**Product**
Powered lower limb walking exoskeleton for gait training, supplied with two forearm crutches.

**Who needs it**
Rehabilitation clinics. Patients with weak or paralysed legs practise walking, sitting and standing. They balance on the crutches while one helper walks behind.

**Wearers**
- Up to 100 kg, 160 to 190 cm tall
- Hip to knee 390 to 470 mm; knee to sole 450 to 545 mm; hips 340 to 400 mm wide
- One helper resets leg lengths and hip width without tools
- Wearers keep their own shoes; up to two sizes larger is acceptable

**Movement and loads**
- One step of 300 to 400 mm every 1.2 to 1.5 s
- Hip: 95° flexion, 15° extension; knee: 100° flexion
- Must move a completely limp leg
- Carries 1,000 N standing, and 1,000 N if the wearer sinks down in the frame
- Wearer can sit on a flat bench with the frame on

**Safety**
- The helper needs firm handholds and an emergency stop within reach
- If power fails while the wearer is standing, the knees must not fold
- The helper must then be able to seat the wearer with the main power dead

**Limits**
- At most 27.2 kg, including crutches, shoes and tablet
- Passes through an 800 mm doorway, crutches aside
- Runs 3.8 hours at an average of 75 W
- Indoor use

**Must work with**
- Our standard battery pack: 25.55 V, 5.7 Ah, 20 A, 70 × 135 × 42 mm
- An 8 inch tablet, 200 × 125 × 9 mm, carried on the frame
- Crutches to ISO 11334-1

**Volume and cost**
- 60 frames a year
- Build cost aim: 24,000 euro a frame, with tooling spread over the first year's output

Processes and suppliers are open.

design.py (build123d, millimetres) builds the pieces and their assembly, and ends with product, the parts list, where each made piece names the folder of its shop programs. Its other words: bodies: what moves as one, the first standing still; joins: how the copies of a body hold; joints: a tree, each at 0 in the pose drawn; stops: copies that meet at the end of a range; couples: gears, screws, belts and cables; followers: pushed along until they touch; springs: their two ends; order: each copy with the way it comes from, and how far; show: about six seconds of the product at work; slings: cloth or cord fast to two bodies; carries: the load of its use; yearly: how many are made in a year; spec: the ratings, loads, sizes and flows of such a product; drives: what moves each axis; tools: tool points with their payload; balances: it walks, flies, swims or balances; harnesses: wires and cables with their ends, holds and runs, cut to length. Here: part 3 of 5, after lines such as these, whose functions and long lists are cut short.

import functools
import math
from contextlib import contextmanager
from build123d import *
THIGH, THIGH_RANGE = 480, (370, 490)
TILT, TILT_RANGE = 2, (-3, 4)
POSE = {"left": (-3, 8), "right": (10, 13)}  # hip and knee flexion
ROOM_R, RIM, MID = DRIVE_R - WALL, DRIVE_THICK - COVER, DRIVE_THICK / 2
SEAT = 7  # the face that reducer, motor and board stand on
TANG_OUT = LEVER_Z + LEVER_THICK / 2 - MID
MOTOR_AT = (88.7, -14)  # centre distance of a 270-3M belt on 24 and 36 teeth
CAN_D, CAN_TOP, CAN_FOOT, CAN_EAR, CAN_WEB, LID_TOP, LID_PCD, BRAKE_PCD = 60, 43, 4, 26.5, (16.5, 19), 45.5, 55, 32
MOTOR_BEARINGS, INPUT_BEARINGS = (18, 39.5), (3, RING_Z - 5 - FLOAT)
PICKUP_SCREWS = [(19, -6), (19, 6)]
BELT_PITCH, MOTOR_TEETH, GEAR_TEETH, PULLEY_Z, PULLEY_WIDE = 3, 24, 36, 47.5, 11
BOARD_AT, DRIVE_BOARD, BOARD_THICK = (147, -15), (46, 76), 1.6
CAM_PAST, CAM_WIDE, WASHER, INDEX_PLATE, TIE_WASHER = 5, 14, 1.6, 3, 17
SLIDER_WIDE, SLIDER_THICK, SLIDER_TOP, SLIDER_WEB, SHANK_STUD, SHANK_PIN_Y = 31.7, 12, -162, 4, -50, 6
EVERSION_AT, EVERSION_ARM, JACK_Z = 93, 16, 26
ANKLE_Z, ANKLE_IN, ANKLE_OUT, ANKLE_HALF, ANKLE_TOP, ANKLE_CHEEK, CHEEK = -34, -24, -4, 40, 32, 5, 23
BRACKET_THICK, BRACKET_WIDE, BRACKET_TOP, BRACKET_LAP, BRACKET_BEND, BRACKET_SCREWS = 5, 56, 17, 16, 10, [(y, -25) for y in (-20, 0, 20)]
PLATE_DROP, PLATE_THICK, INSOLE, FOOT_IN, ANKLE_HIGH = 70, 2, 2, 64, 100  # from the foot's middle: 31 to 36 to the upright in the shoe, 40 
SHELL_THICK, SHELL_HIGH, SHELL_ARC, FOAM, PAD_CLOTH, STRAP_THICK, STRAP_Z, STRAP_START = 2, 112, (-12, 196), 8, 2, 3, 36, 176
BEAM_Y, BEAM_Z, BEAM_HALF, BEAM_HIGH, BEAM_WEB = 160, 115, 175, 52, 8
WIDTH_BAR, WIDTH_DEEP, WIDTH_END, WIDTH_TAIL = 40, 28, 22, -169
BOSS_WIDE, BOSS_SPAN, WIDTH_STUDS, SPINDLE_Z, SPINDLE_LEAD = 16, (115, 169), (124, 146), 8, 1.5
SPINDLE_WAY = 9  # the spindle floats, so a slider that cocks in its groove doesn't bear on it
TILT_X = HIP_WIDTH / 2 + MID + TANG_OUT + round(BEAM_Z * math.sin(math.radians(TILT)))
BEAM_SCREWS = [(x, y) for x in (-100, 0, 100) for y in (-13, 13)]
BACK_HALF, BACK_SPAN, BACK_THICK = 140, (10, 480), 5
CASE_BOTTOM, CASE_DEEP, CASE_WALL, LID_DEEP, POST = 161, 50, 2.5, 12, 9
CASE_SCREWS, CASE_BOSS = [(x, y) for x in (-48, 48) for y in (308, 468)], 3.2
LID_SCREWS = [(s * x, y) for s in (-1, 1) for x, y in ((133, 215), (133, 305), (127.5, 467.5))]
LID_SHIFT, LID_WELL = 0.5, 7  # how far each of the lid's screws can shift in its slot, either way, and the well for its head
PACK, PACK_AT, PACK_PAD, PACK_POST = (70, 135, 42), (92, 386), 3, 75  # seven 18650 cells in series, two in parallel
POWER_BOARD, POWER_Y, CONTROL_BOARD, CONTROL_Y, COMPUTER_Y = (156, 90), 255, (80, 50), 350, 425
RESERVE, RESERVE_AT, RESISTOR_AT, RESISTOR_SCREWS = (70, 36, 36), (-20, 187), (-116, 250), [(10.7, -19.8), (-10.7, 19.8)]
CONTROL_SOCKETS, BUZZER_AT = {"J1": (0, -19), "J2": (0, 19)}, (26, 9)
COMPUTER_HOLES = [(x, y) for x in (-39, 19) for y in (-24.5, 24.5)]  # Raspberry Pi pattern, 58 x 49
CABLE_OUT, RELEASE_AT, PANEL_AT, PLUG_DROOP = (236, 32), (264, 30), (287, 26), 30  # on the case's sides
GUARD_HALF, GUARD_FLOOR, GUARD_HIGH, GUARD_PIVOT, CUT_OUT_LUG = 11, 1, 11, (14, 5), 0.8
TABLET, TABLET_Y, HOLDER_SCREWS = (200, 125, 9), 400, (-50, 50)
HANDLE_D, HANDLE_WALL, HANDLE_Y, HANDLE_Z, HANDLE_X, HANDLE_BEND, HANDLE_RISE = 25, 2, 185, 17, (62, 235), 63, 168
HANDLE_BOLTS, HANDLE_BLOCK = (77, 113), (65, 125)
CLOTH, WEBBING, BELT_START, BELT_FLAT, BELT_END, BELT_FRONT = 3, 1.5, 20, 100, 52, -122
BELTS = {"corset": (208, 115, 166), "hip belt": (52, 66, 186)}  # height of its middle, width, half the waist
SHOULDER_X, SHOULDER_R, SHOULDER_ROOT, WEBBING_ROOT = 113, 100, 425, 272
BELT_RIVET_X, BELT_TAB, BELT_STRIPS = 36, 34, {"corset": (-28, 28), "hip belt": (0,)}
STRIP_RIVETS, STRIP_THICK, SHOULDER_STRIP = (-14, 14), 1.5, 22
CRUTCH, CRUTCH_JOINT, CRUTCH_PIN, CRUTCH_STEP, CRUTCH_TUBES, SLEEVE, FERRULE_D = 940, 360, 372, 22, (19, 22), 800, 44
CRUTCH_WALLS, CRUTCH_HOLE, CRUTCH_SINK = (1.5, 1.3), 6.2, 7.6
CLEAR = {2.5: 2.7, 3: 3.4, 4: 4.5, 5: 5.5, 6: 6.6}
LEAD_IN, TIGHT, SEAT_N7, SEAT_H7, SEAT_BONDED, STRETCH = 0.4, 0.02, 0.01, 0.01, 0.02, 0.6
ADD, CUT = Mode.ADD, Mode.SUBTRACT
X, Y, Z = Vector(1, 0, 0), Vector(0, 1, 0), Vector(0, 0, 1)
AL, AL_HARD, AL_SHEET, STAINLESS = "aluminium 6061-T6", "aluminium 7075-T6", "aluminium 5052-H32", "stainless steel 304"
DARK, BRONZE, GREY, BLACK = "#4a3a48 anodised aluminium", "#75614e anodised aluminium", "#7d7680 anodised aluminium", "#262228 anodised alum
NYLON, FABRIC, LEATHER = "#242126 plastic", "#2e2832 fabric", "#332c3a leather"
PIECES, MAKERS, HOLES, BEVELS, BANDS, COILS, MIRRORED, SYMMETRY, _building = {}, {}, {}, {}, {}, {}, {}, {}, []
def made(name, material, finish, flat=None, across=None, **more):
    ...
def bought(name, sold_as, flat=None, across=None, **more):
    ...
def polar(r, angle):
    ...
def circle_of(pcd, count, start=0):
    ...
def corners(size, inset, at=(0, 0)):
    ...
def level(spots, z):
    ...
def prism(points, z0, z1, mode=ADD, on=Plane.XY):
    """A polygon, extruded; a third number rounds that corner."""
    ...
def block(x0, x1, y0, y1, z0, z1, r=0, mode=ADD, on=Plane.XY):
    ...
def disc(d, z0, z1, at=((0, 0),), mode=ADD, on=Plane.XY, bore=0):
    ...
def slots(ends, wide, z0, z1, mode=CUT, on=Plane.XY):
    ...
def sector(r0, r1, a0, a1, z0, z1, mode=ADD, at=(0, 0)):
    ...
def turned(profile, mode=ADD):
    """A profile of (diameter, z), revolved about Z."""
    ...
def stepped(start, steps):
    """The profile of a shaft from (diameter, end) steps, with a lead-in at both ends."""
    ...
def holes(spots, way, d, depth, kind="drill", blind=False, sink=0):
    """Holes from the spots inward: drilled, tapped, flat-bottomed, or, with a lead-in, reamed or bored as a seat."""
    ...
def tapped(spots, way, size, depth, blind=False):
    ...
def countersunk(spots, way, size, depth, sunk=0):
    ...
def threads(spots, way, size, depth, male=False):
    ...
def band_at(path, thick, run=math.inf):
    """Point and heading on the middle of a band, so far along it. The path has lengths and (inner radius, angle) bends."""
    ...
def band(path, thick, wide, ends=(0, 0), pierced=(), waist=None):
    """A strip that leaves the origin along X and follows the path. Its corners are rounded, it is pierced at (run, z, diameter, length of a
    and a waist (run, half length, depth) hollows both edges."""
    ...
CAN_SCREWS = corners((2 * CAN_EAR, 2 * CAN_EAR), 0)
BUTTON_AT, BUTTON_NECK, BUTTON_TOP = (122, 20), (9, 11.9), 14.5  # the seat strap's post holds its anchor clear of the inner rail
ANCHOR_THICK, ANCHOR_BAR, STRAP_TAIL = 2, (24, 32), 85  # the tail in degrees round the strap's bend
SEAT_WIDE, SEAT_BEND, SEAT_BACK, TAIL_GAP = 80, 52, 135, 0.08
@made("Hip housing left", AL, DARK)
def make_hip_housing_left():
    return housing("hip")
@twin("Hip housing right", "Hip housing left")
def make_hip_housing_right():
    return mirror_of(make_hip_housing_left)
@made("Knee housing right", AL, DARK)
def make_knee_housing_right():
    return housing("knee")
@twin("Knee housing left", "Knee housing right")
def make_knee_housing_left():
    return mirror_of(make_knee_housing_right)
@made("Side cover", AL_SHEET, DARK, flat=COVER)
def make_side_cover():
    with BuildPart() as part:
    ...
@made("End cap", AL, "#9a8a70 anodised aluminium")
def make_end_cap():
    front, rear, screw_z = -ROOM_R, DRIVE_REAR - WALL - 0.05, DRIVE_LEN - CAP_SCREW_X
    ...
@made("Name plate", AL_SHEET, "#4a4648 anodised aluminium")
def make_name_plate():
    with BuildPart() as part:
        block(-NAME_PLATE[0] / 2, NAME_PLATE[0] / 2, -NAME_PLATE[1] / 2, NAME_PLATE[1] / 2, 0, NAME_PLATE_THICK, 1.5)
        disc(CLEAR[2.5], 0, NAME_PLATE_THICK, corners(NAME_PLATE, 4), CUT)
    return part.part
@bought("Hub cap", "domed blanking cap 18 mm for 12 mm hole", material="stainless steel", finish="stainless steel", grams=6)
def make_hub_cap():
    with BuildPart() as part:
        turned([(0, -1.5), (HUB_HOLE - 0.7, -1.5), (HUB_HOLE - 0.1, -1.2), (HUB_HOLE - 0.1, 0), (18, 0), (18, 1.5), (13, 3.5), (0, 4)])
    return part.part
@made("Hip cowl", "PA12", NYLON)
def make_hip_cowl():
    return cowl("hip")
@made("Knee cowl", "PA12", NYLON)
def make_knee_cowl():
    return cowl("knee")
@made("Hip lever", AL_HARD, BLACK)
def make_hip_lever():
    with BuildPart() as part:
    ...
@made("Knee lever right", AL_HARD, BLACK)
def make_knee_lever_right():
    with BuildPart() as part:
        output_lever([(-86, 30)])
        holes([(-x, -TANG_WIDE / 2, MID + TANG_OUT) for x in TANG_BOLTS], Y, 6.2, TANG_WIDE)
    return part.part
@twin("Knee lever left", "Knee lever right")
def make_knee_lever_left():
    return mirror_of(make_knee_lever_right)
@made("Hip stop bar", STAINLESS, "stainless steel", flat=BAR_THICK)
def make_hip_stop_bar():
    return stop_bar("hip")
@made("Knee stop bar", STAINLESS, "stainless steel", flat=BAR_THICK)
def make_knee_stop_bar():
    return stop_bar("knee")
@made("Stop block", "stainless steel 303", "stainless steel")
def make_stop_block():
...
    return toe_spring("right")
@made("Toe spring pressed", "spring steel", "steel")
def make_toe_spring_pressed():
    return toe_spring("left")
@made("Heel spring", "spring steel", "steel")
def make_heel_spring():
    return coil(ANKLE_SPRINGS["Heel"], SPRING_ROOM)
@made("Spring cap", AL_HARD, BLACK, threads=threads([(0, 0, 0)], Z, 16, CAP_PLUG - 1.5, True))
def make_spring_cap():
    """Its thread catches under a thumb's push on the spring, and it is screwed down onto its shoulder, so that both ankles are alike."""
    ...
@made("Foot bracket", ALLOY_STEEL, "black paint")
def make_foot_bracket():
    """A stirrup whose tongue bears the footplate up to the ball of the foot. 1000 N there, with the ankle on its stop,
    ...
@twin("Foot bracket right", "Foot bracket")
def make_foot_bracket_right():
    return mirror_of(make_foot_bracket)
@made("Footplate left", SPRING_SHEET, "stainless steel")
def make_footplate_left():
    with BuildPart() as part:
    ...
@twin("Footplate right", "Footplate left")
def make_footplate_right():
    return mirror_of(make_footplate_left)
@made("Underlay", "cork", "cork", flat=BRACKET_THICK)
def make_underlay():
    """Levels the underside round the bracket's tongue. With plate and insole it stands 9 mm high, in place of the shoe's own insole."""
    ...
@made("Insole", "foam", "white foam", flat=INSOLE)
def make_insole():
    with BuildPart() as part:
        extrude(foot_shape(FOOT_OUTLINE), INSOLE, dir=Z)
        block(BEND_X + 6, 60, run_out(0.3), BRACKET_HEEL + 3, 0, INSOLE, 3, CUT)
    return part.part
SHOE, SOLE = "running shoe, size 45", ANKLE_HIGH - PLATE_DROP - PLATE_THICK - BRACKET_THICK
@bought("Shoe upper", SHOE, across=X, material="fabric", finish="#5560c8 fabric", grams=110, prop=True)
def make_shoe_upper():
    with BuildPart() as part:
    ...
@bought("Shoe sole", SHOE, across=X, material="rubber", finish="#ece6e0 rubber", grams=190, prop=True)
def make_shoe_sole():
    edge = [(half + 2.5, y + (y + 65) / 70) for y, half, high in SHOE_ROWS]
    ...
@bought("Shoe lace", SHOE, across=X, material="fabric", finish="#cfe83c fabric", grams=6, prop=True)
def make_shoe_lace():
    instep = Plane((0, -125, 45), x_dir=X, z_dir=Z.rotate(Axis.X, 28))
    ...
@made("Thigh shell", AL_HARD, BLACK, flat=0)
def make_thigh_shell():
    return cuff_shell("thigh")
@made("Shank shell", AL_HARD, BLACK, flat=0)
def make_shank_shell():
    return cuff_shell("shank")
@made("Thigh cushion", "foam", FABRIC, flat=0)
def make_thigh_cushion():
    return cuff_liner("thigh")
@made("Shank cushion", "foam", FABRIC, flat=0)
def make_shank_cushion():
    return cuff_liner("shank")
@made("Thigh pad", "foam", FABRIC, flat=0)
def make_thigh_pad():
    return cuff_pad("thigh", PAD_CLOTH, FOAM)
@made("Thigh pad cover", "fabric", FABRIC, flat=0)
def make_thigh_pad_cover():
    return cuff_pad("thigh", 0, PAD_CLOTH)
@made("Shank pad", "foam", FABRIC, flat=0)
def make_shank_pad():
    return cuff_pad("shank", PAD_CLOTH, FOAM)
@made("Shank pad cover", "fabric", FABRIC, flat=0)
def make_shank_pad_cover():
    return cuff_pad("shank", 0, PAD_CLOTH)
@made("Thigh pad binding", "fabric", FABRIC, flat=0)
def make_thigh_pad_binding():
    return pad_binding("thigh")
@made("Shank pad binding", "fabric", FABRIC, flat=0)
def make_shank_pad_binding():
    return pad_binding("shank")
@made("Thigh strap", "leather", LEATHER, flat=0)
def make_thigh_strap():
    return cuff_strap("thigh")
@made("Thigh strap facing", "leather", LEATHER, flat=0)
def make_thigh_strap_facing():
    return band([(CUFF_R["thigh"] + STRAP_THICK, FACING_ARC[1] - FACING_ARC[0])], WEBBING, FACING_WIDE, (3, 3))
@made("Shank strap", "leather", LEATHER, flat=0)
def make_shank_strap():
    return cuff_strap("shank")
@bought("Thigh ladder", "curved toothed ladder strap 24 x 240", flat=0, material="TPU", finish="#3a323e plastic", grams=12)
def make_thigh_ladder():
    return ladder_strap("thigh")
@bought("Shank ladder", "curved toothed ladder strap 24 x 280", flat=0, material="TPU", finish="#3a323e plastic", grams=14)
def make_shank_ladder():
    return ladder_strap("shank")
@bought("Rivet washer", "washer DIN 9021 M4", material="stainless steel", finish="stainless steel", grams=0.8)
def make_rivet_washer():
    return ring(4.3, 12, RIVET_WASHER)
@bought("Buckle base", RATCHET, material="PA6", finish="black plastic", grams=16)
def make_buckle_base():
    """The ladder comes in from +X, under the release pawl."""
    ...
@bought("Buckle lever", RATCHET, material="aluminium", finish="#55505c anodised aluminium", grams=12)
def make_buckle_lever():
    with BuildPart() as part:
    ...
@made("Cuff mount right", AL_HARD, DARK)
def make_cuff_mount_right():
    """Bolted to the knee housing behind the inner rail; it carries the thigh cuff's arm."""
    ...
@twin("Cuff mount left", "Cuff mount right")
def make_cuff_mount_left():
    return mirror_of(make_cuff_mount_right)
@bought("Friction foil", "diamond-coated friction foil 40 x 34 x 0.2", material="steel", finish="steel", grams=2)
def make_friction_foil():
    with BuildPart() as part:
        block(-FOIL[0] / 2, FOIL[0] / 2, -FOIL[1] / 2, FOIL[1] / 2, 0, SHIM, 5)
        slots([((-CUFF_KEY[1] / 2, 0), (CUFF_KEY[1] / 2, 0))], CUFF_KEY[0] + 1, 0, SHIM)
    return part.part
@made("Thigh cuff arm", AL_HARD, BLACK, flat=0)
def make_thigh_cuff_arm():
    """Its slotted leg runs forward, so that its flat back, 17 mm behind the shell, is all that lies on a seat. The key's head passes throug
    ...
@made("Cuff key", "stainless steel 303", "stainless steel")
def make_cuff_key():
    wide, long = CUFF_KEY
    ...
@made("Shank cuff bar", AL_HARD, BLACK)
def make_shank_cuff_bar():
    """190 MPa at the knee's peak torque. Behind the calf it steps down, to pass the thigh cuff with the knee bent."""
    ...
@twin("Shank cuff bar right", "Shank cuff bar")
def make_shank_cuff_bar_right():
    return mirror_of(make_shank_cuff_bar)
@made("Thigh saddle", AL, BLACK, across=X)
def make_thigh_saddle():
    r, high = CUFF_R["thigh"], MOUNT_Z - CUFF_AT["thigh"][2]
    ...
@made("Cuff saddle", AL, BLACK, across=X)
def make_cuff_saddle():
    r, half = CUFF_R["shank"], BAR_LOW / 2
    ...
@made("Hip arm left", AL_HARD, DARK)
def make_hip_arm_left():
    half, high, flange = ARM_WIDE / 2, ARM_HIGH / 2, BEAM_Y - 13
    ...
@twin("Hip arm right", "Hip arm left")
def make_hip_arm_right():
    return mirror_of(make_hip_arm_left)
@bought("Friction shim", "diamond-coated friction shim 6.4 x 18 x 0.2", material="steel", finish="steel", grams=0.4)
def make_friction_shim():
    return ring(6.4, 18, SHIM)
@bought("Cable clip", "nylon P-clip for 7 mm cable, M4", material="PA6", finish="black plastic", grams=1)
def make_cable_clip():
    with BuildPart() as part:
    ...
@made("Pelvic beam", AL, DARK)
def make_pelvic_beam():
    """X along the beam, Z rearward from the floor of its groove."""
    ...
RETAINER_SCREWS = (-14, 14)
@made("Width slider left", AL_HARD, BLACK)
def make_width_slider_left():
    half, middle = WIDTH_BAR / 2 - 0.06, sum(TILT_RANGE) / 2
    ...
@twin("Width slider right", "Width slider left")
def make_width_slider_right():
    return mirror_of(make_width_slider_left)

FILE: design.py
@bought("Wide washer", "washer DIN 9021 M6", material="stainless steel", finish="stainless steel", grams=3)
def make_wide_washer():
    return ring(6.4, 18, WASHER)


@made("Clamp bridge", AL, BLACK)
def make_clamp_bridge():
    with BuildPart() as part:
        block(WIDTH_STUDS[0] - 13, WIDTH_STUDS[1] + 13, -19, 19, 0, 8, 6)
        holes([(x, 0, 8) for x in WIDTH_STUDS], -Z, 6.4, 8)
    return part.part


@made("Spindle retainer", STAINLESS, "stainless steel")
def make_spindle_retainer():
    with BuildPart() as part:
        block(-SPINDLE_Z, WIDTH_DEEP - SPINDLE_Z, -20.5, 20.5, 0, 3, 3)
        disc(SPINDLE_WAY, 0, 3, mode=CUT)
        countersunk([(0, y, 3) for y in RETAINER_SCREWS], -Z, 3, 3)
    return part.part


SPINDLE = "lead screw Tr8x1.5 with machined end and bronze nut"


@bought("Width spindle", SPINDLE, material="steel", finish="steel", grams=55)
def make_width_spindle():
    with BuildPart() as part:
        turned(stepped(-138, [(8, -3.05), (12, -0.05), (8, 16)]))
        block(FLAT, 5, -4, 4, 5, 16, mode=CUT)
    return part.part


@bought("Width nut", SPINDLE, material="bronze", finish="bronze", grams=8)
def make_width_nut():
    return ring(8.1, 12, 14)


@bought("Width crank", "hand wheel 80 mm with fold-away crank, bore 8", material="PA6-GF30", finish="black plastic", grams=65, threads=threads([(4, 0, 9)], X, 4, 7))
def make_width_crank():
    with BuildPart() as part:
        turned([(8.04, 4), (22, 4), (22, 13), (80, 16), (80, 21), (76, 24), (0, 24), (0, 16), (8.04, 16)])
        slots([((-16, 0), (31, 0))], 11, 19, 24)
        slots([((-12, 0), (31, 0))], 8, 19, 25, ADD)
        tapped([(11, 0, 9)], -X, 4, 9)
    return part.part


# ================================================================ back: X to the wearer's right, Y up, Z rearward from the plate
def belt_rivets(belt):
    return [middle + z for middle in BELT_STRIPS[belt] for z in STRIP_RIVETS]


HARNESS_RIVETS = [(s * x, y) for s in (-1, 1) for x, y in [*[(BELT_RIVET_X, BELTS[b][0] + z) for b in BELTS for z in belt_rivets(b)], *[(SHOULDER_X + x, SHOULDER_ROOT + SHOULDER_STRIP) for x in STRIP_RIVETS], (SHOULDER_X, WEBBING_ROOT + 12)]]
BOARD_POSTS = corners(POWER_BOARD, 4, (0, POWER_Y)) + corners(CONTROL_BOARD, 4, (0, CONTROL_Y))
PACK_TOP = CASE_WALL + PACK_PAD + PACK[2]


@made("Back plate", AL_HARD, BLACK)
def make_back_plate():
    (y0, y1), x = BACK_SPAN, BACK_HALF
    with BuildPart() as part:
        prism([(-80, y0, 20), (80, y0, 20), (x, 90, 30), (x, y1, 30), (-x, y1, 30), (-x, 90, 30)], -BACK_THICK, 0)
        for window in ((-86, 86, 322, 452), (-98, -50, 210, 292), (50, 98, 210, 292), (-22, 22, 165, 296), (-24, 24, 26, 88), (-90, -48, 44, 88), (48, 90, 44, 88)):
            block(*window, -BACK_THICK, 0, 16, CUT)
        slots([((s * SHOULDER_X, 322), (s * SHOULDER_X, 408)) for s in (-1, 1)], 24, -BACK_THICK, 0)
        disc(CLEAR[6], -BACK_THICK, 0, [(x, BEAM_Z + y) for x, y in BEAM_SCREWS] + [(s * x, HANDLE_Y) for s in (-1, 1) for x in HANDLE_BOLTS], CUT)
        disc(4.2, -BACK_THICK, 0, HARNESS_RIVETS, CUT)
        tapped(level(CASE_SCREWS, 0), -Z, 4, BACK_THICK)
        tapped([(RESISTOR_AT[0] + x, RESISTOR_AT[1] + y, 0) for x, y in RESISTOR_SCREWS], -Z, 3, BACK_THICK)
    return part.part


def case_outline(inset):
    x, y0, y1 = BACK_HALF - inset, CASE_BOTTOM + inset, BACK_SPAN[1] - inset
    return [(-x, y0, 10 - inset), (x, y0, 10 - inset), (x, y1, 30 - inset), (-x, y1, 30 - inset)]

@made("Back case", "PA12", NYLON)
def make_back_case():
    pack_posts = [(s * PACK_AT[0], PACK_AT[1] + y) for s in (-1, 1) for y in (-PACK_POST, PACK_POST)]
    computer_posts = [(x, COMPUTER_Y + y) for x, y in COMPUTER_HOLES]
    with BuildPart() as part:
        prism(case_outline(0), 0, CASE_DEEP)
        prism(case_outline(3), CASE_WALL, CASE_DEEP, CUT)
        for s in (-1, 1):  # battery trays, handle openings, and holes for cables, switch and socket
            x, y, w, h = s * PACK_AT[0], PACK_AT[1], PACK[0] / 2 + 0.4, PACK[1] / 2 + 0.4
            block(x - w - 2, x + w + 2, y - h - 2, y + h + 2, CASE_WALL, 18, 4)
            block(x - w, x + w, y - h, y + h, CASE_WALL, 18, 2, CUT)
            block(s * (HANDLE_X[0] - 1), s * (HANDLE_BLOCK[1] + 1), HANDLE_Y - HANDLE_Z - 1, HANDLE_Y + HANDLE_Z + 1, 0, CASE_WALL, mode=CUT)
            wall = sorted((s * (BACK_HALF - 16), s * BACK_HALF))
            slots([((HANDLE_Y, -5), (HANDLE_Y, HANDLE_Z))], HANDLE_D + 1, *wall, on=Plane.YZ)
            disc(20.3, *wall, [CABLE_OUT], CUT, Plane.YZ)
            disc(12.3, *wall, [RELEASE_AT], CUT, Plane.YZ)
            disc(12.3 if s > 0 else 16.3, *wall, [PANEL_AT], CUT, Plane.YZ)
            slots([((y, 26), (y, 42)) for y in range(400, 441, 10)], 3, *wall, on=Plane.YZ)  # vents, where no spill runs in
        slots([((x, 26), (x, 42)) for x in range(-40, 51, 10)], 3, -CASE_BOTTOM - 4, -CASE_BOTTOM, on=Plane.XZ)
        (x, y), w, h = RESERVE_AT, RESERVE[0] / 2 + 0.4, RESERVE[1] / 2 + 0.4
        block(x - w - 2, x + w + 2, y - h - 2, y + h + 2, CASE_WALL, 18, 4)
        block(x - w, x + w, y - h, y + h, CASE_WALL, 18, 2, CUT)
        x, y = RESISTOR_AT  # the braking resistor sheds its heat into the back plate
        block(x - 18, x + 18, y - 28, y + 28, 0, CASE_WALL, 3, CUT)
        disc(10, CASE_WALL, CASE_DEEP, LID_SCREWS)
        disc(4, CASE_DEEP - 8, CASE_DEEP, LID_SCREWS, CUT)
        disc(11, CASE_WALL, PACK_TOP, pack_posts)
        disc(2.3, PACK_TOP - 10, PACK_TOP, pack_posts, CUT)
        disc(7, CASE_WALL, POST, BOARD_POSTS + [(0, POWER_Y + y) for y in (-33, 33)])  # two more bear the push on the plugs
        disc(2.3, 0, POST, BOARD_POSTS, CUT)
        disc(6, CASE_WALL, POST, computer_posts)
        disc(1.7, 0, POST, computer_posts, CUT)
        disc(12, CASE_WALL, CASE_BOSS, CASE_SCREWS)
        disc(CLEAR[4], 0, CASE_BOSS, CASE_SCREWS, CUT)
        disc(9, 0, CASE_WALL, [spot for spot in HARNESS_RIVETS if spot[1] > CASE_BOTTOM], CUT)
    return part.part


@made("Back lid", "PA12", NYLON)
def make_back_lid():
    """The screws' slots point to its middle, so that lid and case may shrink differently."""
    top, middle = CASE_DEEP + LID_DEEP, Vector(0, (CASE_BOTTOM + BACK_SPAN[1]) / 2)
    shifted = lambda spot, by: tuple(spot + (spot - middle).normalized() * by)[:2]
    with BuildPart() as part:
        prism(case_outline(0), CASE_DEEP, top)
        fillet(part.edges().group_by(Axis.Z)[-1], 6)
        prism(case_outline(3 + LID_SHIFT), CASE_DEEP - 2, CASE_DEEP)
        disc(14, CASE_DEEP - 2, CASE_DEEP, LID_SCREWS, CUT)
        prism(case_outline(5), CASE_DEEP - 2, top - CASE_WALL, CUT)
        disc(10, CASE_DEEP, top - 2, LID_SCREWS)
        disc(LID_WELL, CASE_DEEP + 4, top, LID_SCREWS, CUT)
        slots([(shifted(spot, -LID_SHIFT), shifted(spot, LID_SHIFT)) for spot in map(Vector, LID_SCREWS)], CLEAR[3], CASE_DEEP, top)
        disc(CLEAR[3], CASE_DEEP, top, [(x, TABLET_Y - 6) for x in HOLDER_SCREWS], CUT)
        disc(3, CASE_DEEP, top, [(BUZZER_AT[0] + x, CONTROL_Y + BUZZER_AT[1] + y) for x, y in [(0, 0), *circle_of(9, 6), *circle_of(18, 12)]], CUT)  # over buzzer and lamp
    return part.part


@made("Tablet holder", "PA12", NYLON)
def make_tablet_holder():
    half = TABLET[0] / 2 + 0.4
    with BuildPart() as part:
        block(-half - 3, half + 3, -12, 72, 0, TABLET[2] + 4.6, 5)
        block(-half, half, 0, 80, 2, TABLET[2] + 2.6, mode=CUT)
        block(7 - half, half - 7, 8, 90, 0, 20, 6, CUT)
        disc(2.3, 0, 9, [(x, -6) for x in HOLDER_SCREWS], CUT)
    return part.part


@bought("Tablet", "8 inch tablet", material="glass", finish="#c9ccd2 plastic", grams=320, prop=True)
def make_tablet():
    with BuildPart() as part:
        block(-TABLET[0] / 2, TABLET[0] / 2, 0, TABLET[1], 0, TABLET[2], 9)
    return part.part


@bought("Battery pack", "lithium-ion pack 25.55 V 5.7 Ah, 7S2P, 20 A, with protection board and thermistor", material="ABS", finish="#2f5fa8 plastic", grams=750)
def make_battery_pack():
    with BuildPart() as part:
        block(-PACK[0] / 2, PACK[0] / 2, -PACK[1] / 2, PACK[1] / 2, 0, PACK[2], 5)
    return part.part


@bought("Reserve battery", "primary lithium pack 24 V 1.5 Ah, eight CR123A cells, with protection and thermistor", material="PVC", finish="#d8b62a plastic", grams=145)
def make_reserve_battery():
    with BuildPart() as part:
        block(-RESERVE[0] / 2, RESERVE[0] / 2, -RESERVE[1] / 2, RESERVE[1] / 2, 0, RESERVE[2], 8)
    return part.part


@bought("Braking resistor", "aluminium-housed resistor 4.7 ohm, HS50, with leads", material="aluminium", finish="#c8a040 anodised aluminium", grams=32)
def make_braking_resistor():
    with BuildPart() as part:
        block(-7, 7, -25, 25, 0, 15, 1)
        for x, y in RESISTOR_SCREWS:
            block(0, math.copysign(14.5, x), y - 5, y + 5, 0, 3, 1)
        disc(3.2, 0, 3, RESISTOR_SCREWS, CUT)
    return part.part


@bought("Thermal cut-out", "bimetal thermal cut-out 70 C, normally closed, manual reset, 48 V 10 A, with lug and leads", material="PPS", finish="black plastic", grams=6)
def make_thermal_cut_out():
    with BuildPart() as part:
        block(-3.5, 3.5, -4, 8, 0, CUT_OUT_LUG, 1)
        block(-3.7, 3.8, 6, 22, 0, 10, 1)
        disc(3.2, 0, CUT_OUT_LUG, mode=CUT)
    return part.part


@made("Battery pad", "foam", "black foam")
def make_battery_pad():
    with BuildPart() as part:
        block(-PACK[0] / 2, PACK[0] / 2, -PACK[1] / 2, PACK[1] / 2, 0, PACK_PAD + 1, 5)  # squeezed by a quarter
    return part.part


@made("Battery bar", AL_SHEET, "aluminium")
def make_battery_bar():
    with BuildPart() as part:
        block(-10, 10, -PACK_POST - 6, PACK_POST + 6, 0, 2, 4)
        disc(CLEAR[3], 0, 2, [(0, -PACK_POST), (0, PACK_POST)], CUT)
    return part.part


@made("Power board", "FR4", "green")
def make_power_board():
    return bare_board(POWER_BOARD)


@made("Control board", "FR4", "green")
def make_control_board():
    return bare_board(CONTROL_BOARD)


@bought("Computer", "single-board computer 85 x 56, 5 V 4 W, with Wi-Fi and Bluetooth", material="FR4", finish="green plastic", grams=45)
def make_computer():
    with BuildPart() as part:
        block(-42.5, 42.5, -28, 28, 0, BOARD_THICK, 3)
        disc(2.7, 0, BOARD_THICK, COMPUTER_HOLES, CUT)
        for y in (-18, 1, 19):
            block(26, 44, y - 7, y + 7, BOARD_THICK, 16)
        block(-20, -6, -7, 7, BOARD_THICK, 4)
        block(-35, 15, -27, -22, BOARD_THICK, 4.1)
    return part.part


@made("Handle", "aluminium 6061-T4", "black paint", flat=0)
def make_handle():
    (x0, x1), r = HANDLE_X, HANDLE_BEND
    with BuildPart() as part:
        with BuildLine():
            FilletPolyline((x0, 0), (x1, 0), (x1, r + HANDLE_RISE), radius=r)
        with BuildSketch(Plane.YZ.offset(x0)):
            Circle(HANDLE_D / 2)
            Circle(HANDLE_D / 2 - HANDLE_WALL, mode=CUT)
        sweep()
        holes([(x, 0, HANDLE_D / 2) for x in HANDLE_BOLTS], -Z, 6.2, HANDLE_D)
    return part.part


@made("Handle block", AL, "aluminium")
def make_handle_block():
    with BuildPart() as part:
        block(-HANDLE_Z, HANDLE_Z, -HANDLE_Z, HANDLE_Z, *HANDLE_BLOCK, 10, on=Plane.YZ)
        holes([(HANDLE_BLOCK[1], 0, 0)], -X, HANDLE_D + 0.2, HANDLE_BLOCK[1] - HANDLE_BLOCK[0], "seat")
        holes([(x, 0, HANDLE_Z) for x in HANDLE_BOLTS], -Z, 6.2, 2 * HANDLE_Z)
    return part.part


@bought("Handle grip", "ribbed rubber grip for 25 mm tube, 140 long", material="rubber", finish="black rubber", grams=55)
def make_handle_grip():
    with BuildPart() as part:
        turned([(HANDLE_D - STRETCH, 140), (HANDLE_D - STRETCH, 0), *[(34 - 2 * (k % 2), 7 * k) for k in range(21)]])
    return part.part


@bought("Handle cap", "rubber end cap for 25 mm tube", material="rubber", finish="black rubber", grams=25)
def make_handle_cap():
    with BuildPart() as part:
        turned([(HANDLE_D - STRETCH, -25), (33, -25), (35, 20), (30, 32), (0, 35), (0, 0), (HANDLE_D - STRETCH, 0)])
    return part.part


POD, POD_BUTTONS, POD_SCREWS = (21, 20, 88), (18, 40), [(-15, 7), (15, 7), (-15, 81), (15, 81)]


@made("Handle pod", "PA12", NYLON)
def make_handle_pod():
    x, y, high = POD
    with BuildPart() as part:
        prism([(-x, -y), (x, -y), (x, y, 8), (-x, y, 8)], 0, high)
        prism([(2.5 - x, -y), (x - 2.5, -y), (x - 2.5, y - 3, 5), (2.5 - x, y - 3, 5)], 3, high - 3, CUT)
        disc(32, -25, 0, bore=HANDLE_D + 0.3)
        disc(20, 0, 3, mode=CUT)
        disc(8.5, y - 9, y, POD_SCREWS, on=Plane.XZ)
        disc(2.3, y - 9, y, POD_SCREWS, CUT, Plane.XZ)
        disc(16.3, high - 3, high, mode=CUT)
        disc(12.3, -y, 3 - y, [(0, z) for z in POD_BUTTONS], CUT, Plane.XZ)
    return part.part


@made("Pod lid", "PA12", NYLON)
def make_pod_lid():
    x, y, high = POD
    with BuildPart() as part:
        block(-x, x, 0, high, y, y + 3, on=Plane.XZ)
        chamfer(part.edges().group_by(Axis.Y)[0], 1.5)
        disc(3.2, y, y + 3, POD_SCREWS, CUT, Plane.XZ)
    return part.part


@bought("Stop button", "emergency stop button 16 mm, normally closed, 36 V 3 A", material="PA6", finish="red plastic", grams=18, threads=threads([(0, 0, 0)], -Z, 16, 10, True))
def make_stop_button():
    with BuildPart() as part:
        turned([(0, -22), (14, -22), (14, -10), (16, -10), (16, 0), (22, 0), (22, 4), (14, 4), (14, 10), (30, 10), (30, 16), (22, 20), (0, 21)])
    return part.part


def push_button():
    with BuildPart() as part:
        turned([(0, -14), (10, -14), (10, -9), (12, -9), (12, 0), (16, 0), (15, 2), (10, 2), (10, 4), (0, 4)])
    return part.part


@bought("Step button", "push button 12 mm, momentary, 30 V 2 A", material="stainless steel", finish="stainless steel", grams=8, threads=threads([(0, 0, 0)], -Z, 12, 9, True))
def make_step_button():
    return push_button()


@bought("Power switch", "push switch 12 mm, latching, 36 V 2 A", material="stainless steel", finish="stainless steel", grams=8, threads=threads([(0, 0, 0)], -Z, 12, 9, True))
def make_power_switch():
    return push_button()


@bought("Release button", "push button 12 mm, momentary, 30 V 2 A, yellow", material="stainless steel", finish="yellow paint", grams=8, threads=threads([(0, 0, 0)], -Z, 12, 9, True))
def make_release_button():
    return push_button()


GUARD = "spring-loaded flip guard for 12 mm push button"


@bought("Guard base", GUARD, material="PC", finish="black plastic", grams=2)
def make_guard_base():
    (x, z), half = GUARD_PIVOT, GUARD_HALF
    with BuildPart() as part:
        block(-half, x + 3, -half, half, 0, GUARD_FLOOR, 1.5)
        block(x - 3, x + 3, 1.7 - half, half - 1.7, 0, z)
        disc(6, 1.7 - half, half - 1.7, [GUARD_PIVOT], on=Plane.XZ)
        disc(2.5, -half, half, [GUARD_PIVOT], on=Plane.XZ)
        disc(12.2, 0, GUARD_FLOOR, mode=CUT)
    return part.part


@bought("Guard flap", GUARD, material="PC", finish="yellow plastic", grams=3)
def make_guard_flap():
    (x, z), half = GUARD_PIVOT, GUARD_HALF
    with BuildPart() as part:
        prism([(-half, GUARD_FLOOR), (x - 5, GUARD_FLOOR), (x, z - 3), (x, z + 3), (x - 5, GUARD_HIGH), (-half - 2, GUARD_HIGH), (-half - 2, GUARD_HIGH - 1.5), (-half, GUARD_HIGH - 3)], -half, half, on=Plane.XZ)
        disc(6, -half, half, [GUARD_PIVOT], on=Plane.XZ)
        block(1.5 - half, x, 1.5 - half, half - 1.5, 0, GUARD_HIGH - 1.5, mode=CUT)
        block(x - 5, x + 4, 1.5 - half, half - 1.5, 0, GUARD_HIGH, mode=CUT)
        disc(2.7, -half, half, [GUARD_PIVOT], CUT, Plane.XZ)
    return part.part


SOCKET_BACK, PLUG_AXIS, PLUG_REACH = 12, 32, 42


@bought("Leg socket", "panel socket M23, 12 contacts of 8 A, M20 fixing", material="zinc", finish="chrome", grams=40, threads=threads([(0, 0, 0)], -Z, 20, 10, True) + threads([(0, 0, 5)], Z, 23, 8, True))
def make_leg_socket():
    with BuildPart() as part:
        turned([(0, -SOCKET_BACK), (17, -SOCKET_BACK), (17, -10), (20, -10), (20, 0), (26, 0), (26, 3), (21, 3), (21, 5), (23, 5), (23, 13), (18, 13), (18, 3), (0, 3)])
    return part.part


@bought("Leg plug", "angled plug M23, 12 contacts of 8 A", material="zinc", finish="chrome", grams=85, threads=threads([(0, 0, 5)], Z, 23, 8))
def make_leg_plug():
    with BuildPart() as part:  # its coupling nut turns by itself, and is drawn with the body
        turned([(23, 5), (27, 5), (27, 19), (21, 20), (21, PLUG_AXIS + 8), (15, PLUG_AXIS + 11), (0, PLUG_AXIS + 11), (0, 13), (23, 13)])
        disc(18, 0, PLUG_REACH - 10, [(0, PLUG_AXIS)], on=Plane.YZ)
        disc(14, 0, PLUG_REACH, [(0, PLUG_AXIS)], on=Plane.YZ)
    return part.part


@bought("Charge socket", "panel socket GX16, 2 pins, 7 A", material="zinc", finish="chrome", grams=12, threads=threads([(0, 0, 0)], -Z, 16, 10, True))
def make_charge_socket():
    with BuildPart() as part:
        turned([(0, -12), (13, -12), (13, -10), (16, -10), (16, 0), (19, 0), (19, 2), (16, 2), (16, 7), (13, 7), (13, -3), (0, -3)])
    return part.part


@bought("Panel nut M12", "panel nut M12x1", material="brass", finish="chrome", grams=1.4, threads=threads([(0, 0, 0)], Z, 12, 3))
def make_panel_nut_m12():
    return nut(12, 14, 3)


@bought("Panel nut M16", "panel nut M16x1", material="brass", finish="chrome", grams=3, threads=threads([(0, 0, 0)], Z, 16, 3))
def make_panel_nut_m16():
    return nut(16, 19, 3)


@bought("Panel nut M20", "panel nut M20x1.5", material="brass", finish="chrome", grams=6, threads=threads([(0, 0, 0)], Z, 20, 4))
def make_panel_nut_m20():
    return nut(20, 24, 4)


# ================================================================ corset and straps
BACK_Y = BEAM_Y - BEAM_WEB
BELT_BACK = BACK_Y - BACK_THICK


def waist_path(belt, inset):
    waist = BELTS[belt][2]
    rear, front = waist - BELT_FLAT, belt_corner(belt)
    return [(rear - inset, 90), BELT_BACK - BELT_FRONT - rear - front, (front - inset, 90)]


def belt_half(belt, ends, more=()):
    return band([BELT_FLAT - BELT_START, *waist_path(belt, CLOTH), BELT_TAB], CLOTH, BELTS[belt][1], ends, [*[(BELT_RIVET_X - BELT_START, z, 4.2, 0) for z in belt_rivets(belt)], *more])


@made("Corset wing", "fabric", FABRIC, flat=0)
def make_corset_wing():
    over_bolts = [(x - BELT_START, s * (BELTS["corset"][0] - HANDLE_Y), 13, 0) for x in HANDLE_BOLTS for s in (-1, 1)]
    return belt_half("corset", (6, 30), over_bolts)


@made("Corset padding", "foam", FABRIC, flat=0)
def make_corset_padding():
    return band(waist_path("corset", CLOTH + FOAM), FOAM, BELTS["corset"][1], (8, 8))


@made("Hip belt", "fabric", FABRIC, flat=0)
def make_hip_belt():
    return belt_half("hip belt", (6, 7))


@made("Harness strip", AL_SHEET, BLACK)
def make_harness_strip():
    """Clamps the cloth to the back plate between two rivets."""
    with BuildPart() as part:
        block(STRIP_RIVETS[0] - 10, STRIP_RIVETS[1] + 10, -8, 8, 0, STRIP_THICK, 5)
        disc(4.2, 0, STRIP_THICK, [(x, 0) for x in STRIP_RIVETS], CUT)
    return part.part


BUCKLE_BAR, LOOP_ROOT, LOOP_TAIL = 38, 65, 55  # the webbing's root and tail, in degrees round the belt's front corner


def belt_corner(belt):
    return BELTS[belt][2] - BELT_END - BELT_TAB


def reeved(thick, straight, way=1):
    """The legs of a band that runs round a flat bar and back onto itself, and how much of the return they take."""
    return [(thick, way * 180), straight, (thick, way * 70), (thick, way * -70)], straight + 3 * thick * math.sin(math.radians(70))


def belt_webbing(belt):
    """Sewn on at its root only; it runs round the buckle's bar and back under the lock bar. Both tails set the girth by 100 mm each way."""
    r, reach = belt_corner(belt), BELT_END + BELT_TAB - BUCKLE_BAR
    eye, taken = reeved(WEBBING, 2, -1)
    return band([(r, LOOP_ROOT), reach, *eye, reach - taken, (r + WEBBING + TAIL_GAP / 2, -LOOP_TAIL)], WEBBING, 50)


@made("Buckle loop", "fabric", "black fabric", flat=0)
def make_buckle_loop():
    return belt_webbing("corset")


@made("Hip buckle loop", "fabric", "black fabric", flat=0)
def make_hip_buckle_loop():
    return belt_webbing("hip belt")


SIDE_RELEASE = "side-release buckle for 50 mm webbing, with a ladder lock at each end"


def buckle_eye(s):
    block(s * 26, s * (BUCKLE_BAR + 12), -30, 30, -3, 6, 3)
    block(s * 31, s * (BUCKLE_BAR + 7), -26, 26, -3, 6, mode=CUT)
    block(s * 31, s * (BUCKLE_BAR + 12), -26, 26, -3, -0.3, mode=CUT)
    slots([((s * BUCKLE_BAR, 0), (s * (BUCKLE_BAR + 2), 0))], CLOTH, -27, 27, ADD, Plane.XZ)


@bought("Belt buckle socket", SIDE_RELEASE, material="acetal (POM)", finish="black plastic", grams=18)
def make_belt_buckle_socket():
    with BuildPart() as part:
        block(-30, 30, -7, 7, -20, 27, 4, on=Plane.YZ)
        block(-20, 22, -27, 27, -4, 4, mode=CUT)
        disc(24, -7, 7, [(3, -34), (3, 34)], CUT)
        buckle_eye(1)
    return part.part


@bought("Belt buckle prong", SIDE_RELEASE, material="acetal (POM)", finish="black plastic", grams=12)
def make_belt_buckle_prong():
    with BuildPart() as part:
        block(-30, 30, -7, 7, -27, -20, 4, on=Plane.YZ)
        block(-20, 16, -4, 4, -3.9, 3.9)
        for s in (-1, 1):
            prism([(-20, s * 22), (-20, s * 26.8), (-6, s * 26.8), (-6, s * 29.5), (6, s * 29), (16, s * 22)], -3.9, 3.9)
        buckle_eye(-1)
    return part.part


SHOULDER_PATH, LOCK_BAR, SHOULDER_TAIL = [42, (SHOULDER_R, 180), 20, (90, 75), 40], 12, 110


@made("Shoulder strap", "fabric", FABRIC, flat=0)
def make_shoulder_strap():
    return band(SHOULDER_PATH, CLOTH, 52, (6, 18), [(SHOULDER_STRIP, z, 4.2, 0) for z in STRIP_RIVETS])


@made("Shoulder padding", "foam", FABRIC, flat=0)
def make_shoulder_padding():
    return band([(leg[0] - FOAM, leg[1]) if isinstance(leg, tuple) else leg for leg in SHOULDER_PATH[1:-1]], FOAM, 52, (8, 8))


@made("Shoulder webbing", "fabric", "black fabric", flat=0)
def make_shoulder_webbing():
    """Rises from the plate to the ladder lock on the shoulder strap's end; its tail hangs down."""
    end, heading = band_at(SHOULDER_PATH, CLOTH)
    under, turn, r = end + heading.cross(Z) * CLOTH / 2, SHOULDER_PATH[3][1], 6
    reach = -under.Y / heading.Y
    corner, tangent = SHOULDER_ROOT + under.X + heading.X * reach, (r + WEBBING) * math.tan(math.radians(turn / 2))
    return band([corner - WEBBING_ROOT - tangent, (r, turn), reach - tangent - LOCK_BAR, *reeved(WEBBING, 2)[0], 19, (20, -25), SHOULDER_TAIL - 60], WEBBING, 25, pierced=[(12, 0, 4.2, 0)])


@bought("Ladder lock", "sew-on ladder lock for 25 mm webbing", material="acetal (POM)", finish="black plastic", grams=5)
def make_ladder_lock():
    with BuildPart() as part:
        block(-LOCK_BAR - 14, 0, -16, 16, 0, 9, 2)
        block(-4, 18, -14, 14, 0, 1.5, 2)
        block(-LOCK_BAR - 9, -5, -13, 13, 0, 9, mode=CUT)
        block(-LOCK_BAR - 14, -5, -13, 13, 0, 2 * WEBBING - 0.3, mode=CUT)
        slots([[(x, WEBBING + CLOTH / 2) for x in (-LOCK_BAR - 2, -LOCK_BAR)]], CLOTH, -14, 14, ADD, Plane.XZ)
    return part.part


@made("Back pad", "foam", FABRIC)
def make_back_pad():
    with BuildPart() as part:
        prism([(-84, 16, 25), (84, 16, 25), (84, 490, 60), (-84, 490, 60)], 0, 20)
    return part.part


@made("Back pad tape", "fabric", FABRIC)
def make_back_pad_tape():
    with BuildPart() as part:
        prism([(-84, 268, 6), (84, 268, 6), (84, 460, 30), (-84, 460, 30)], 0, CLOTH)
    return part.part


@made("Seat strap", "fabric", FABRIC)
def make_seat_strap():
    left, right = (strap_anchor(side) for side in POSE)
    r, (eye, taken) = SEAT_BEND, reeved(CLOTH, 4, -1)
    side = lambda anchor: SEAT_BACK - r - 2 * CLOTH - anchor.Y - ANCHOR_BAR[0]
    end = lambda anchor: [(r, 90), side(anchor), *eye, side(anchor) - taken, (r + CLOTH + TAIL_GAP, -STRAP_TAIL)]
    return band([*end(left)[::-1], left.X - right.X - ANCHOR_THICK - 2 * (r + 2 * CLOTH + TAIL_GAP), *end(right)], CLOTH, SEAT_WIDE)


# ================================================================ crutches
@made("Crutch lower tube", AL, "#3f9fdc anodised aluminium")
def make_crutch_lower_tube():
    d = CRUTCH_TUBES[0]
    with BuildPart() as part:
        disc(d, 16, CRUTCH_JOINT + 90, bore=d - 2 * CRUTCH_WALLS[0])
        for s, depth in ((1, d), (-1, CRUTCH_WALLS[0])):  # drilled through in line, and deburred at both mouths
            holes([(s * d / 2, 0, CRUTCH_PIN - k * CRUTCH_STEP) for k in range(10)], X * -s, CRUTCH_HOLE, depth, sink=CRUTCH_SINK)
    return part.part


@made("Crutch upper tube", AL, "#3f9fdc anodised aluminium")
def make_crutch_upper_tube():
    d = CRUTCH_TUBES[1]
    with BuildPart() as part:
        disc(d, CRUTCH_JOINT, CRUTCH - 10, bore=d - 2 * CRUTCH_WALLS[1])
        holes([(d / 2, 0, CRUTCH_PIN)], -X, CRUTCH_HOLE, d)
    return part.part


GRIP_D, GRIP_LEN, FOREARM, FOREARM_LEAN = 32, 118, 215, 22
FOREARM_AXES = Plane((0, 0, CRUTCH - GRIP_D / 2), x_dir=X, z_dir=Z.rotate(Axis.X, -FOREARM_LEAN))


@bought("Crutch grip", "one-piece moulded forearm crutch grip with open cuff, for 22 mm tube, ISO 11334-1, 130 kg", across=X, material="PA6-GF30", finish="#4a78d0 plastic", grams=320)
def make_crutch_grip():
    hand = CRUTCH - GRIP_D / 2
    with BuildPart() as part:
        turned([(0, SLEEVE), (27, SLEEVE), (29, SLEEVE + 60), (36, hand - 22), (36, hand + 12), (26, hand + 21), (0, hand + 21)])
        disc(GRIP_D, 0, GRIP_LEN, [(0, hand)], on=Plane.XZ)
        disc(GRIP_D + 6, GRIP_LEN - 8, GRIP_LEN, [(0, hand)], on=Plane.XZ)
        block(-12, 12, -11, 15, 0, FOREARM - 10, 5, on=FOREARM_AXES)
        for x in (-12, 3):
            block(x, x + 9, -5, 9, 32, FOREARM - 60, mode=CUT, on=FOREARM_AXES)
        disc(98, FOREARM - 55, FOREARM, [(0, -48)], on=FOREARM_AXES)
        disc(90, FOREARM - 56, FOREARM, [(0, -48)], CUT, FOREARM_AXES)
        block(-32, 32, -110, -60, FOREARM - 55, FOREARM, mode=CUT, on=FOREARM_AXES)
        disc(CRUTCH_TUBES[1] + 0.1, SLEEVE, CRUTCH - 10, mode=CUT)
        disc(20, 24, GRIP_LEN, [(0, hand)], CUT, Plane.XZ)
    return part.part


@bought("Reflector", "plug-in reflector 24 mm", material="acrylic", finish="#d8204a plastic", grams=3)
def make_reflector():
    with BuildPart() as part:
        turned([(0, -8), (19.9, -8), (19.9, 0), (24, 0), (23, 2), (0, 3)])
    return part.part


@bought("Crutch ferrule", "crutch ferrule for 19 mm tube", material="rubber", finish="#a59c92 rubber", grams=50)
def make_crutch_ferrule():
    with BuildPart() as part:
        turned([(0, 0), (FERRULE_D, 0), (FERRULE_D, 20), (37, 25), (33, 52), (27, 55), (26, 70), (CRUTCH_TUBES[0] - STRETCH, 70), (CRUTCH_TUBES[0] - STRETCH, 16), (0, 16)])
    return part.part


@bought("Crutch clip", "spring clip with steel locking pin for 22 mm crutch tube", material="acetal (POM)", finish="#b4b0b4 plastic", grams=8)
def make_crutch_clip():
    r = CRUTCH_TUBES[1] / 2
    with BuildPart() as part:
        sector(r, r + 2.5, -110, 110, -11, 11)
        disc(6, -r, r + 1, on=Plane.YZ)
    return part.part


# ================================================================ standard fasteners
CAP_HEAD, BUTTON_HEAD = {3: 5.5, 4: 7, 5: 8.5, 6: 10}, {2.5: (4.7, 1.3), 3: (5.7, 1.65), 4: (7.6, 2.2), 5: (9.5, 2.75), 6: (10.5, 3.3)}
FASTENER_NAMES = {"ISO4762": "Cap screw", "ISO7380": "Button screw", "ISO10642": "Countersunk screw", "ISO4026": "Set screw", "TAPPING": "Tapping screw", "ISO2338": "Dowel", "RIVET": "Rivet"}


def hexagon(flats, z0, z1, mode=ADD):
    prism([polar(flats / math.sqrt(3), 60 * k) for k in range(6)], z0, z1, mode)


def nut(size, flats, high):
    with BuildPart() as part:
        hexagon(flats, 0, high)
        disc(size, 0, high, mode=CUT)
    return part.part


@bought("Lock nut M5", "ISO4035 M5")
def make_lock_nut_m5():
    return nut(5, 8, 2.5)


@bought("Insert M3", "INSERT M3x4")
def make_insert_m3():
    with BuildPart() as part:
        disc(4, -4, 0, bore=3)
    return part.part


@bought("Lock nut M6", "ISO7040 M6")
def make_lock_nut_m6():
    return nut(6, 10, 7)


def fastener_sizes(sold_as):
    standard, size = sold_as.split()
    return standard, *map(float, size.lstrip("M").split("x"))


def make_fastener(sold_as):
    standard, d, length = fastener_sizes(sold_as)
    shank = [(0, -length), (0.8 * d, -length), (d, 0.1 * d - length)]
    with BuildPart() as part:
        if standard == "ISO4762":
            turned([*shank, (d, 0), (CAP_HEAD[d], 0), (CAP_HEAD[d], d), (0, d)])
            hexagon(0.8 * d, 0.45 * d, d, CUT)
        elif standard == "ISO7380":
            head, high = BUTTON_HEAD[d]
            turned([*shank, (d, 0), (head, 0), (head, 0.15 * high), (0.8 * head, 0.6 * high), (0.42 * head, high), (0, high)])
            hexagon(0.6 * d, 0.4 * high, high, CUT)
        elif standard == "ISO10642":
            turned([*shank, (d, -0.62 * d), (2.24 * d, 0), (0, 0)])
            hexagon(0.64 * d, -0.44 * d, 0, CUT)
        elif standard == "ISO4026":
            turned([*shank, (d, 0), (0, 0)])
            hexagon(0.5 * d, -0.5 * d, 0, CUT)
        elif standard == "TAPPING":
            turned([*shank, (d, 0), (1.9 * d, 0), (1.9 * d, 0.4 * d), (1.2 * d, 0.75 * d), (0, 0.75 * d)])
        elif standard == "ISO2338":
            turned([(0, 0), (0.8 * d, 0), (d, 0.1 * d), (d, length - 0.1 * d), (0.8 * d, length), (0, length)])
        else:
            dome = [(1.75 * d, 0), (1.2 * d, 0.42 * d), (0, 0.6 * d)]
            turned([*[(w, -length - z) for w, z in reversed(dome)], (d, -length), (d, 0), *dome])
    return part.part

def fastener(sold_as):
    """Lists a standard fastener once, and gives its name."""
    standard, size = sold_as.split()
    name = f"{FASTENER_NAMES[standard]} {size}"
    if name not in PIECES:
        bought(name, sold_as, finish="stainless steel")(lambda: make_fastener(sold_as))
    return name


# ================================================================ placing: frames, copies, joints and the order of assembly
COPIES, BODIES, ORDER = {}, {"back": []}, [[]]
JOINS, JOINTS, STOPS, COUPLES, FOLLOWERS, SPRINGS, DRIVES, TOOLS, LOADS, HARNESSES = ([] for _ in range(10))


class Frame:
    """Axes fixed to a body. On the mirrored side they are left-handed, so one description serves both legs."""

    def __init__(self, origin, x, y, z, body):
        self.origin, self.x, self.y, self.z, self.body = Vector(origin), x, y, z, body
        self.hand = round(x.cross(y).dot(z))

    def way(self, v):
        v = Vector(v)
        return self.x * v.X + self.y * v.Y + self.z * v.Z

    def point(self, *p):
        return self.origin + self.way(Vector(*p))

    def at(self, p=(0, 0, 0), z=Z, x=None, y=None):
        z = Vector(z)
        x = Vector(x) if x is not None else X if abs(z.X) < 1e-6 else Y if abs(z.Y) < 1e-6 else Z
        return Frame(self.point(p), self.way(x), self.way(z.cross(x) if y is None else y), self.way(z), self.body)

    def up(self, z):
        return self.at((0, 0, z))

    def turn(self, axis, angle):
        return self.at(z=Z.rotate(axis, angle), x=X.rotate(axis, angle))

    def on(self, body):
        return Frame(self.origin, self.x, self.y, self.z, body)


def right_handed(name, frame):
    """The piece and the frame that give the mirror image in a left-handed frame."""
    flat, across = SYMMETRY[name]
    if frame.hand > 0:
        return name, frame
    if flat is not None:
        return name, frame.at((0, 0, flat), -Z, X, Y)
    return MIRRORED.get(name, name), frame.at(x=-X, y=Y) if across is not None else frame.at(x=X, y=-Y)


def put(name, frame):
    name, frame = right_handed(name, frame)
    COPIES.setdefault(name, []).append(Plane(frame.origin, x_dir=frame.x, z_dir=frame.z).location)
    copy = f"{name}-{len(COPIES[name])}"
    BODIES.setdefault(frame.body, []).append(copy)
    return copy


def copies(name):
    return [place * MAKERS[name]() for place in COPIES[name]]


def step(names, way=None, travel=70, **more):
    ORDER[-1].append({"put": list(names), **({"from": way, "travel": travel} if way is not None and any("put" in s for s in ORDER[-1]) else {}), **more})


def join(a, b, how):
    JOINS.append([a, b, how])


def fit(name, frame, way=Z, travel=70, **joined):
    copy = put(name, frame)
    step([copy], frame.way(way), travel)
    for how, other in joined.items():
        join(copy, other, how)
    return copy


def fasten(sold_as, frame, spots, out=Z):
    # screws that go into metal are set with medium-strength thread locker
    # rivets go in straight and are then set, but are drawn with both heads
    names = [put(fastener(sold_as), frame.at(spot, out)) for spot in spots]
    step(names, frame.way(out), fastener_sizes(sold_as)[2] + 60)
    return names


@contextmanager
def aside(name, way=None, travel=70):
    """What is fitted within is built aside, and then put in as one."""
    ORDER.append([])
    yield
    steps = ORDER.pop()
    ORDER[-1].append({"group": name, "steps": steps})
    step(["@" + name], way, travel)


def joint(name, kind, frame, axis, span=None, **more):
    """A joint on the frame's body, at its origin; gives the same frame on the body that it moves."""
    moves = more.pop("moves", name)
    JOINTS.append({"name": name, "type": kind, "on": frame.body, "moves": moves, "at": frame.origin, "axis": frame.way(axis) * (frame.hand if kind == "hinge" else 1), **({"range": list(span)} if span else {}), **more})
    return frame.on(moves)


def stops(name, span, a, b):
    STOPS.extend({"joint": name, "at": end, "between": [a, b]} for end in span)


def about(span, setting):
    return span[0] - setting, span[1] - setting


def foot_up(side):
    # lengths and angles are set with the frame seated and its feet off the floor
    return {f"{side} knee": 70 - POSE[side][1]}


def bearing(kind, still, turning, z, way=Z):
    rings = put(f"{kind} bearing outer", still.up(z)), put(f"{kind} bearing inner", turning.up(z))
    step(rings, still.way(way))
    return rings


def cam_lever(name, face, stud_body=None, washer="Washer M6", kind="Cam", thick=WASHER):
    """A lever that lies along the face's X and presses on it through a washer."""
    (_, _, opened), length = CAMS[kind]
    under = fit(washer, face)
    pivot = face.up(thick + cam_high(kind)).on(stud_body or face.body)
    screw, lever = put(f"{kind} stud", pivot), put(f"{kind} lever", pivot.on(name))
    step([screw, lever], face.z, length + 50)
    joint(name, "hinge", pivot, -Y, (0, opened), holds_by=[lever, under])
    return {"open": {name: opened}, "stud": screw, "lever": lever, "washer": under}


def fit_spring(name, seat, length, presses):
    spring = fit(name, seat, travel=90)
    SPRINGS.append({"copy": spring, "from": [seat.body, seat.origin], "to": [presses, seat.point(0, 0, length)]})


def leg_frames(side, height=0):
    hip_angle, knee_angle = POSE[side]
    f = {"pelvis": Frame((0, 0, height), X if side == "left" else -X, Y, Z, "back")}
    f["tilt"] = f["pelvis"].at((TILT_X, BEAM_Y, BEAM_Z)).on(f"{side} width slider")
    f["arm"] = f["tilt"].turn(Axis.Y, TILT).at((0, -BEAM_Y, -BEAM_Z)).on(f"{side} hip arm")
    f["hip"] = f["arm"].at((-TANG_OUT, 0, 0)).turn(Axis.X, -hip_angle).on(f"{side} upper thigh")
    f["knee"] = f["hip"].up(-THIGH).on(f"{side} lower thigh")
    f["shank"] = f["knee"].turn(Axis.X, knee_angle).on(f"{side} shank")
    f["slant"] = f["shank"].at(on_slant(0, 0), SLANT_OUT, SLANT_DOWN)
    f["ankle"] = f["shank"].at(on_slant(EVERSION_AT, -SLIDER_THICK / 2)).turn(Axis.Y, -TILT).on(f"{side} ankle body")
    f["rocker"] = f["ankle"].up(ANKLE_Z).turn(Axis.X, hip_angle - knee_angle).on(f"{side} foot")
    f["foot"] = f["rocker"].at((-FOOT_IN, 0, -PLATE_DROP - PLATE_THICK - BRACKET_THICK))
    f["hip drive"] = f["hip"].at((-MID, 0, 0), X, -Z, Y)
    f["knee drive"] = f["knee"].at((-MID, 0, 0), X, Z, Y)
    return f


HIP_HEIGHT = SOLE - min(leg_frames(side)["foot"].origin.Z for side in POSE)
LEGS = {side: leg_frames(side, HIP_HEIGHT) for side in POSE}
BACK = LEGS["left"]["pelvis"].at((0, BACK_Y, 0), Y, -X)


def strap_anchor(side):
    return LEGS[side]["hip drive"].point(*BUTTON_AT, -sum(BUTTON_NECK) / 2)


def fit_motor(name, drive):
    still = drive.at(MOTOR_AT)
    turning = joint(f"{name} rotor", "hinge", still, Z)
    with aside(f"{name} motor", still.z):
        can = fit("Motor can", still)
        brake = put("Brake body", still)
        step([brake, put("Brake disc", turning)], -still.z)
        fasten("ISO10642 M3x6", still, level(circle_of(BRAKE_PCD, 3), CAN_WEB[1]))
        stator = fit("Stator", still, glue=can)
        with aside(f"{name} rotor shaft", still.z):
            shaft = fit("Motor shaft", turning)
            rotor = fit("Rotor", turning, -Z, glue=shaft)
            lower = bearing("Motor", still, turning, MOTOR_BEARINGS[0], -Z)
            upper = bearing("Motor", still, turning, MOTOR_BEARINGS[1])
        fit("Motor lid", still)
        fasten("ISO7380 M2.5x8", still, level(circle_of(LID_PCD, 4, 45), LID_TOP))
        fit("Motor encoder ring", turning, glue=shaft)
        pickup = fit("Motor encoder head", still)
        fasten("ISO7380 M2.5x8", still, level(PICKUP_SCREWS, LID_TOP + 4.5))
        wheel = fit("Motor pulley", turning.up(PULLEY_Z))
        fasten("ISO4026 M4x5", turning, [(FLAT + 5, 0, PULLEY_Z + PULLEY_WIDE / 2)], X)
        # the slack belt is hung on this pulley, comes down with the motor over the reducer pulley's open side, and is tensioned in the can's slots
        belt = put("Timing belt", drive.up(PULLEY_Z + 1))
        step([belt], in_place="wound")
    for race in (lower[1], upper[1]):
        join(race, shaft, "press")
    join(lower[0], can, "glue")  # it slides in with the rotor, so that no force goes through the balls, and anaerobic retaining compound holds it
    fasten("ISO4762 M4x10", still, level(CAN_SCREWS, SEAT + CAN_FOOT))
    return {"stator": stator, "rotor": rotor, "brake": brake, "pickup": pickup, "pulley": wheel, "belt": belt}
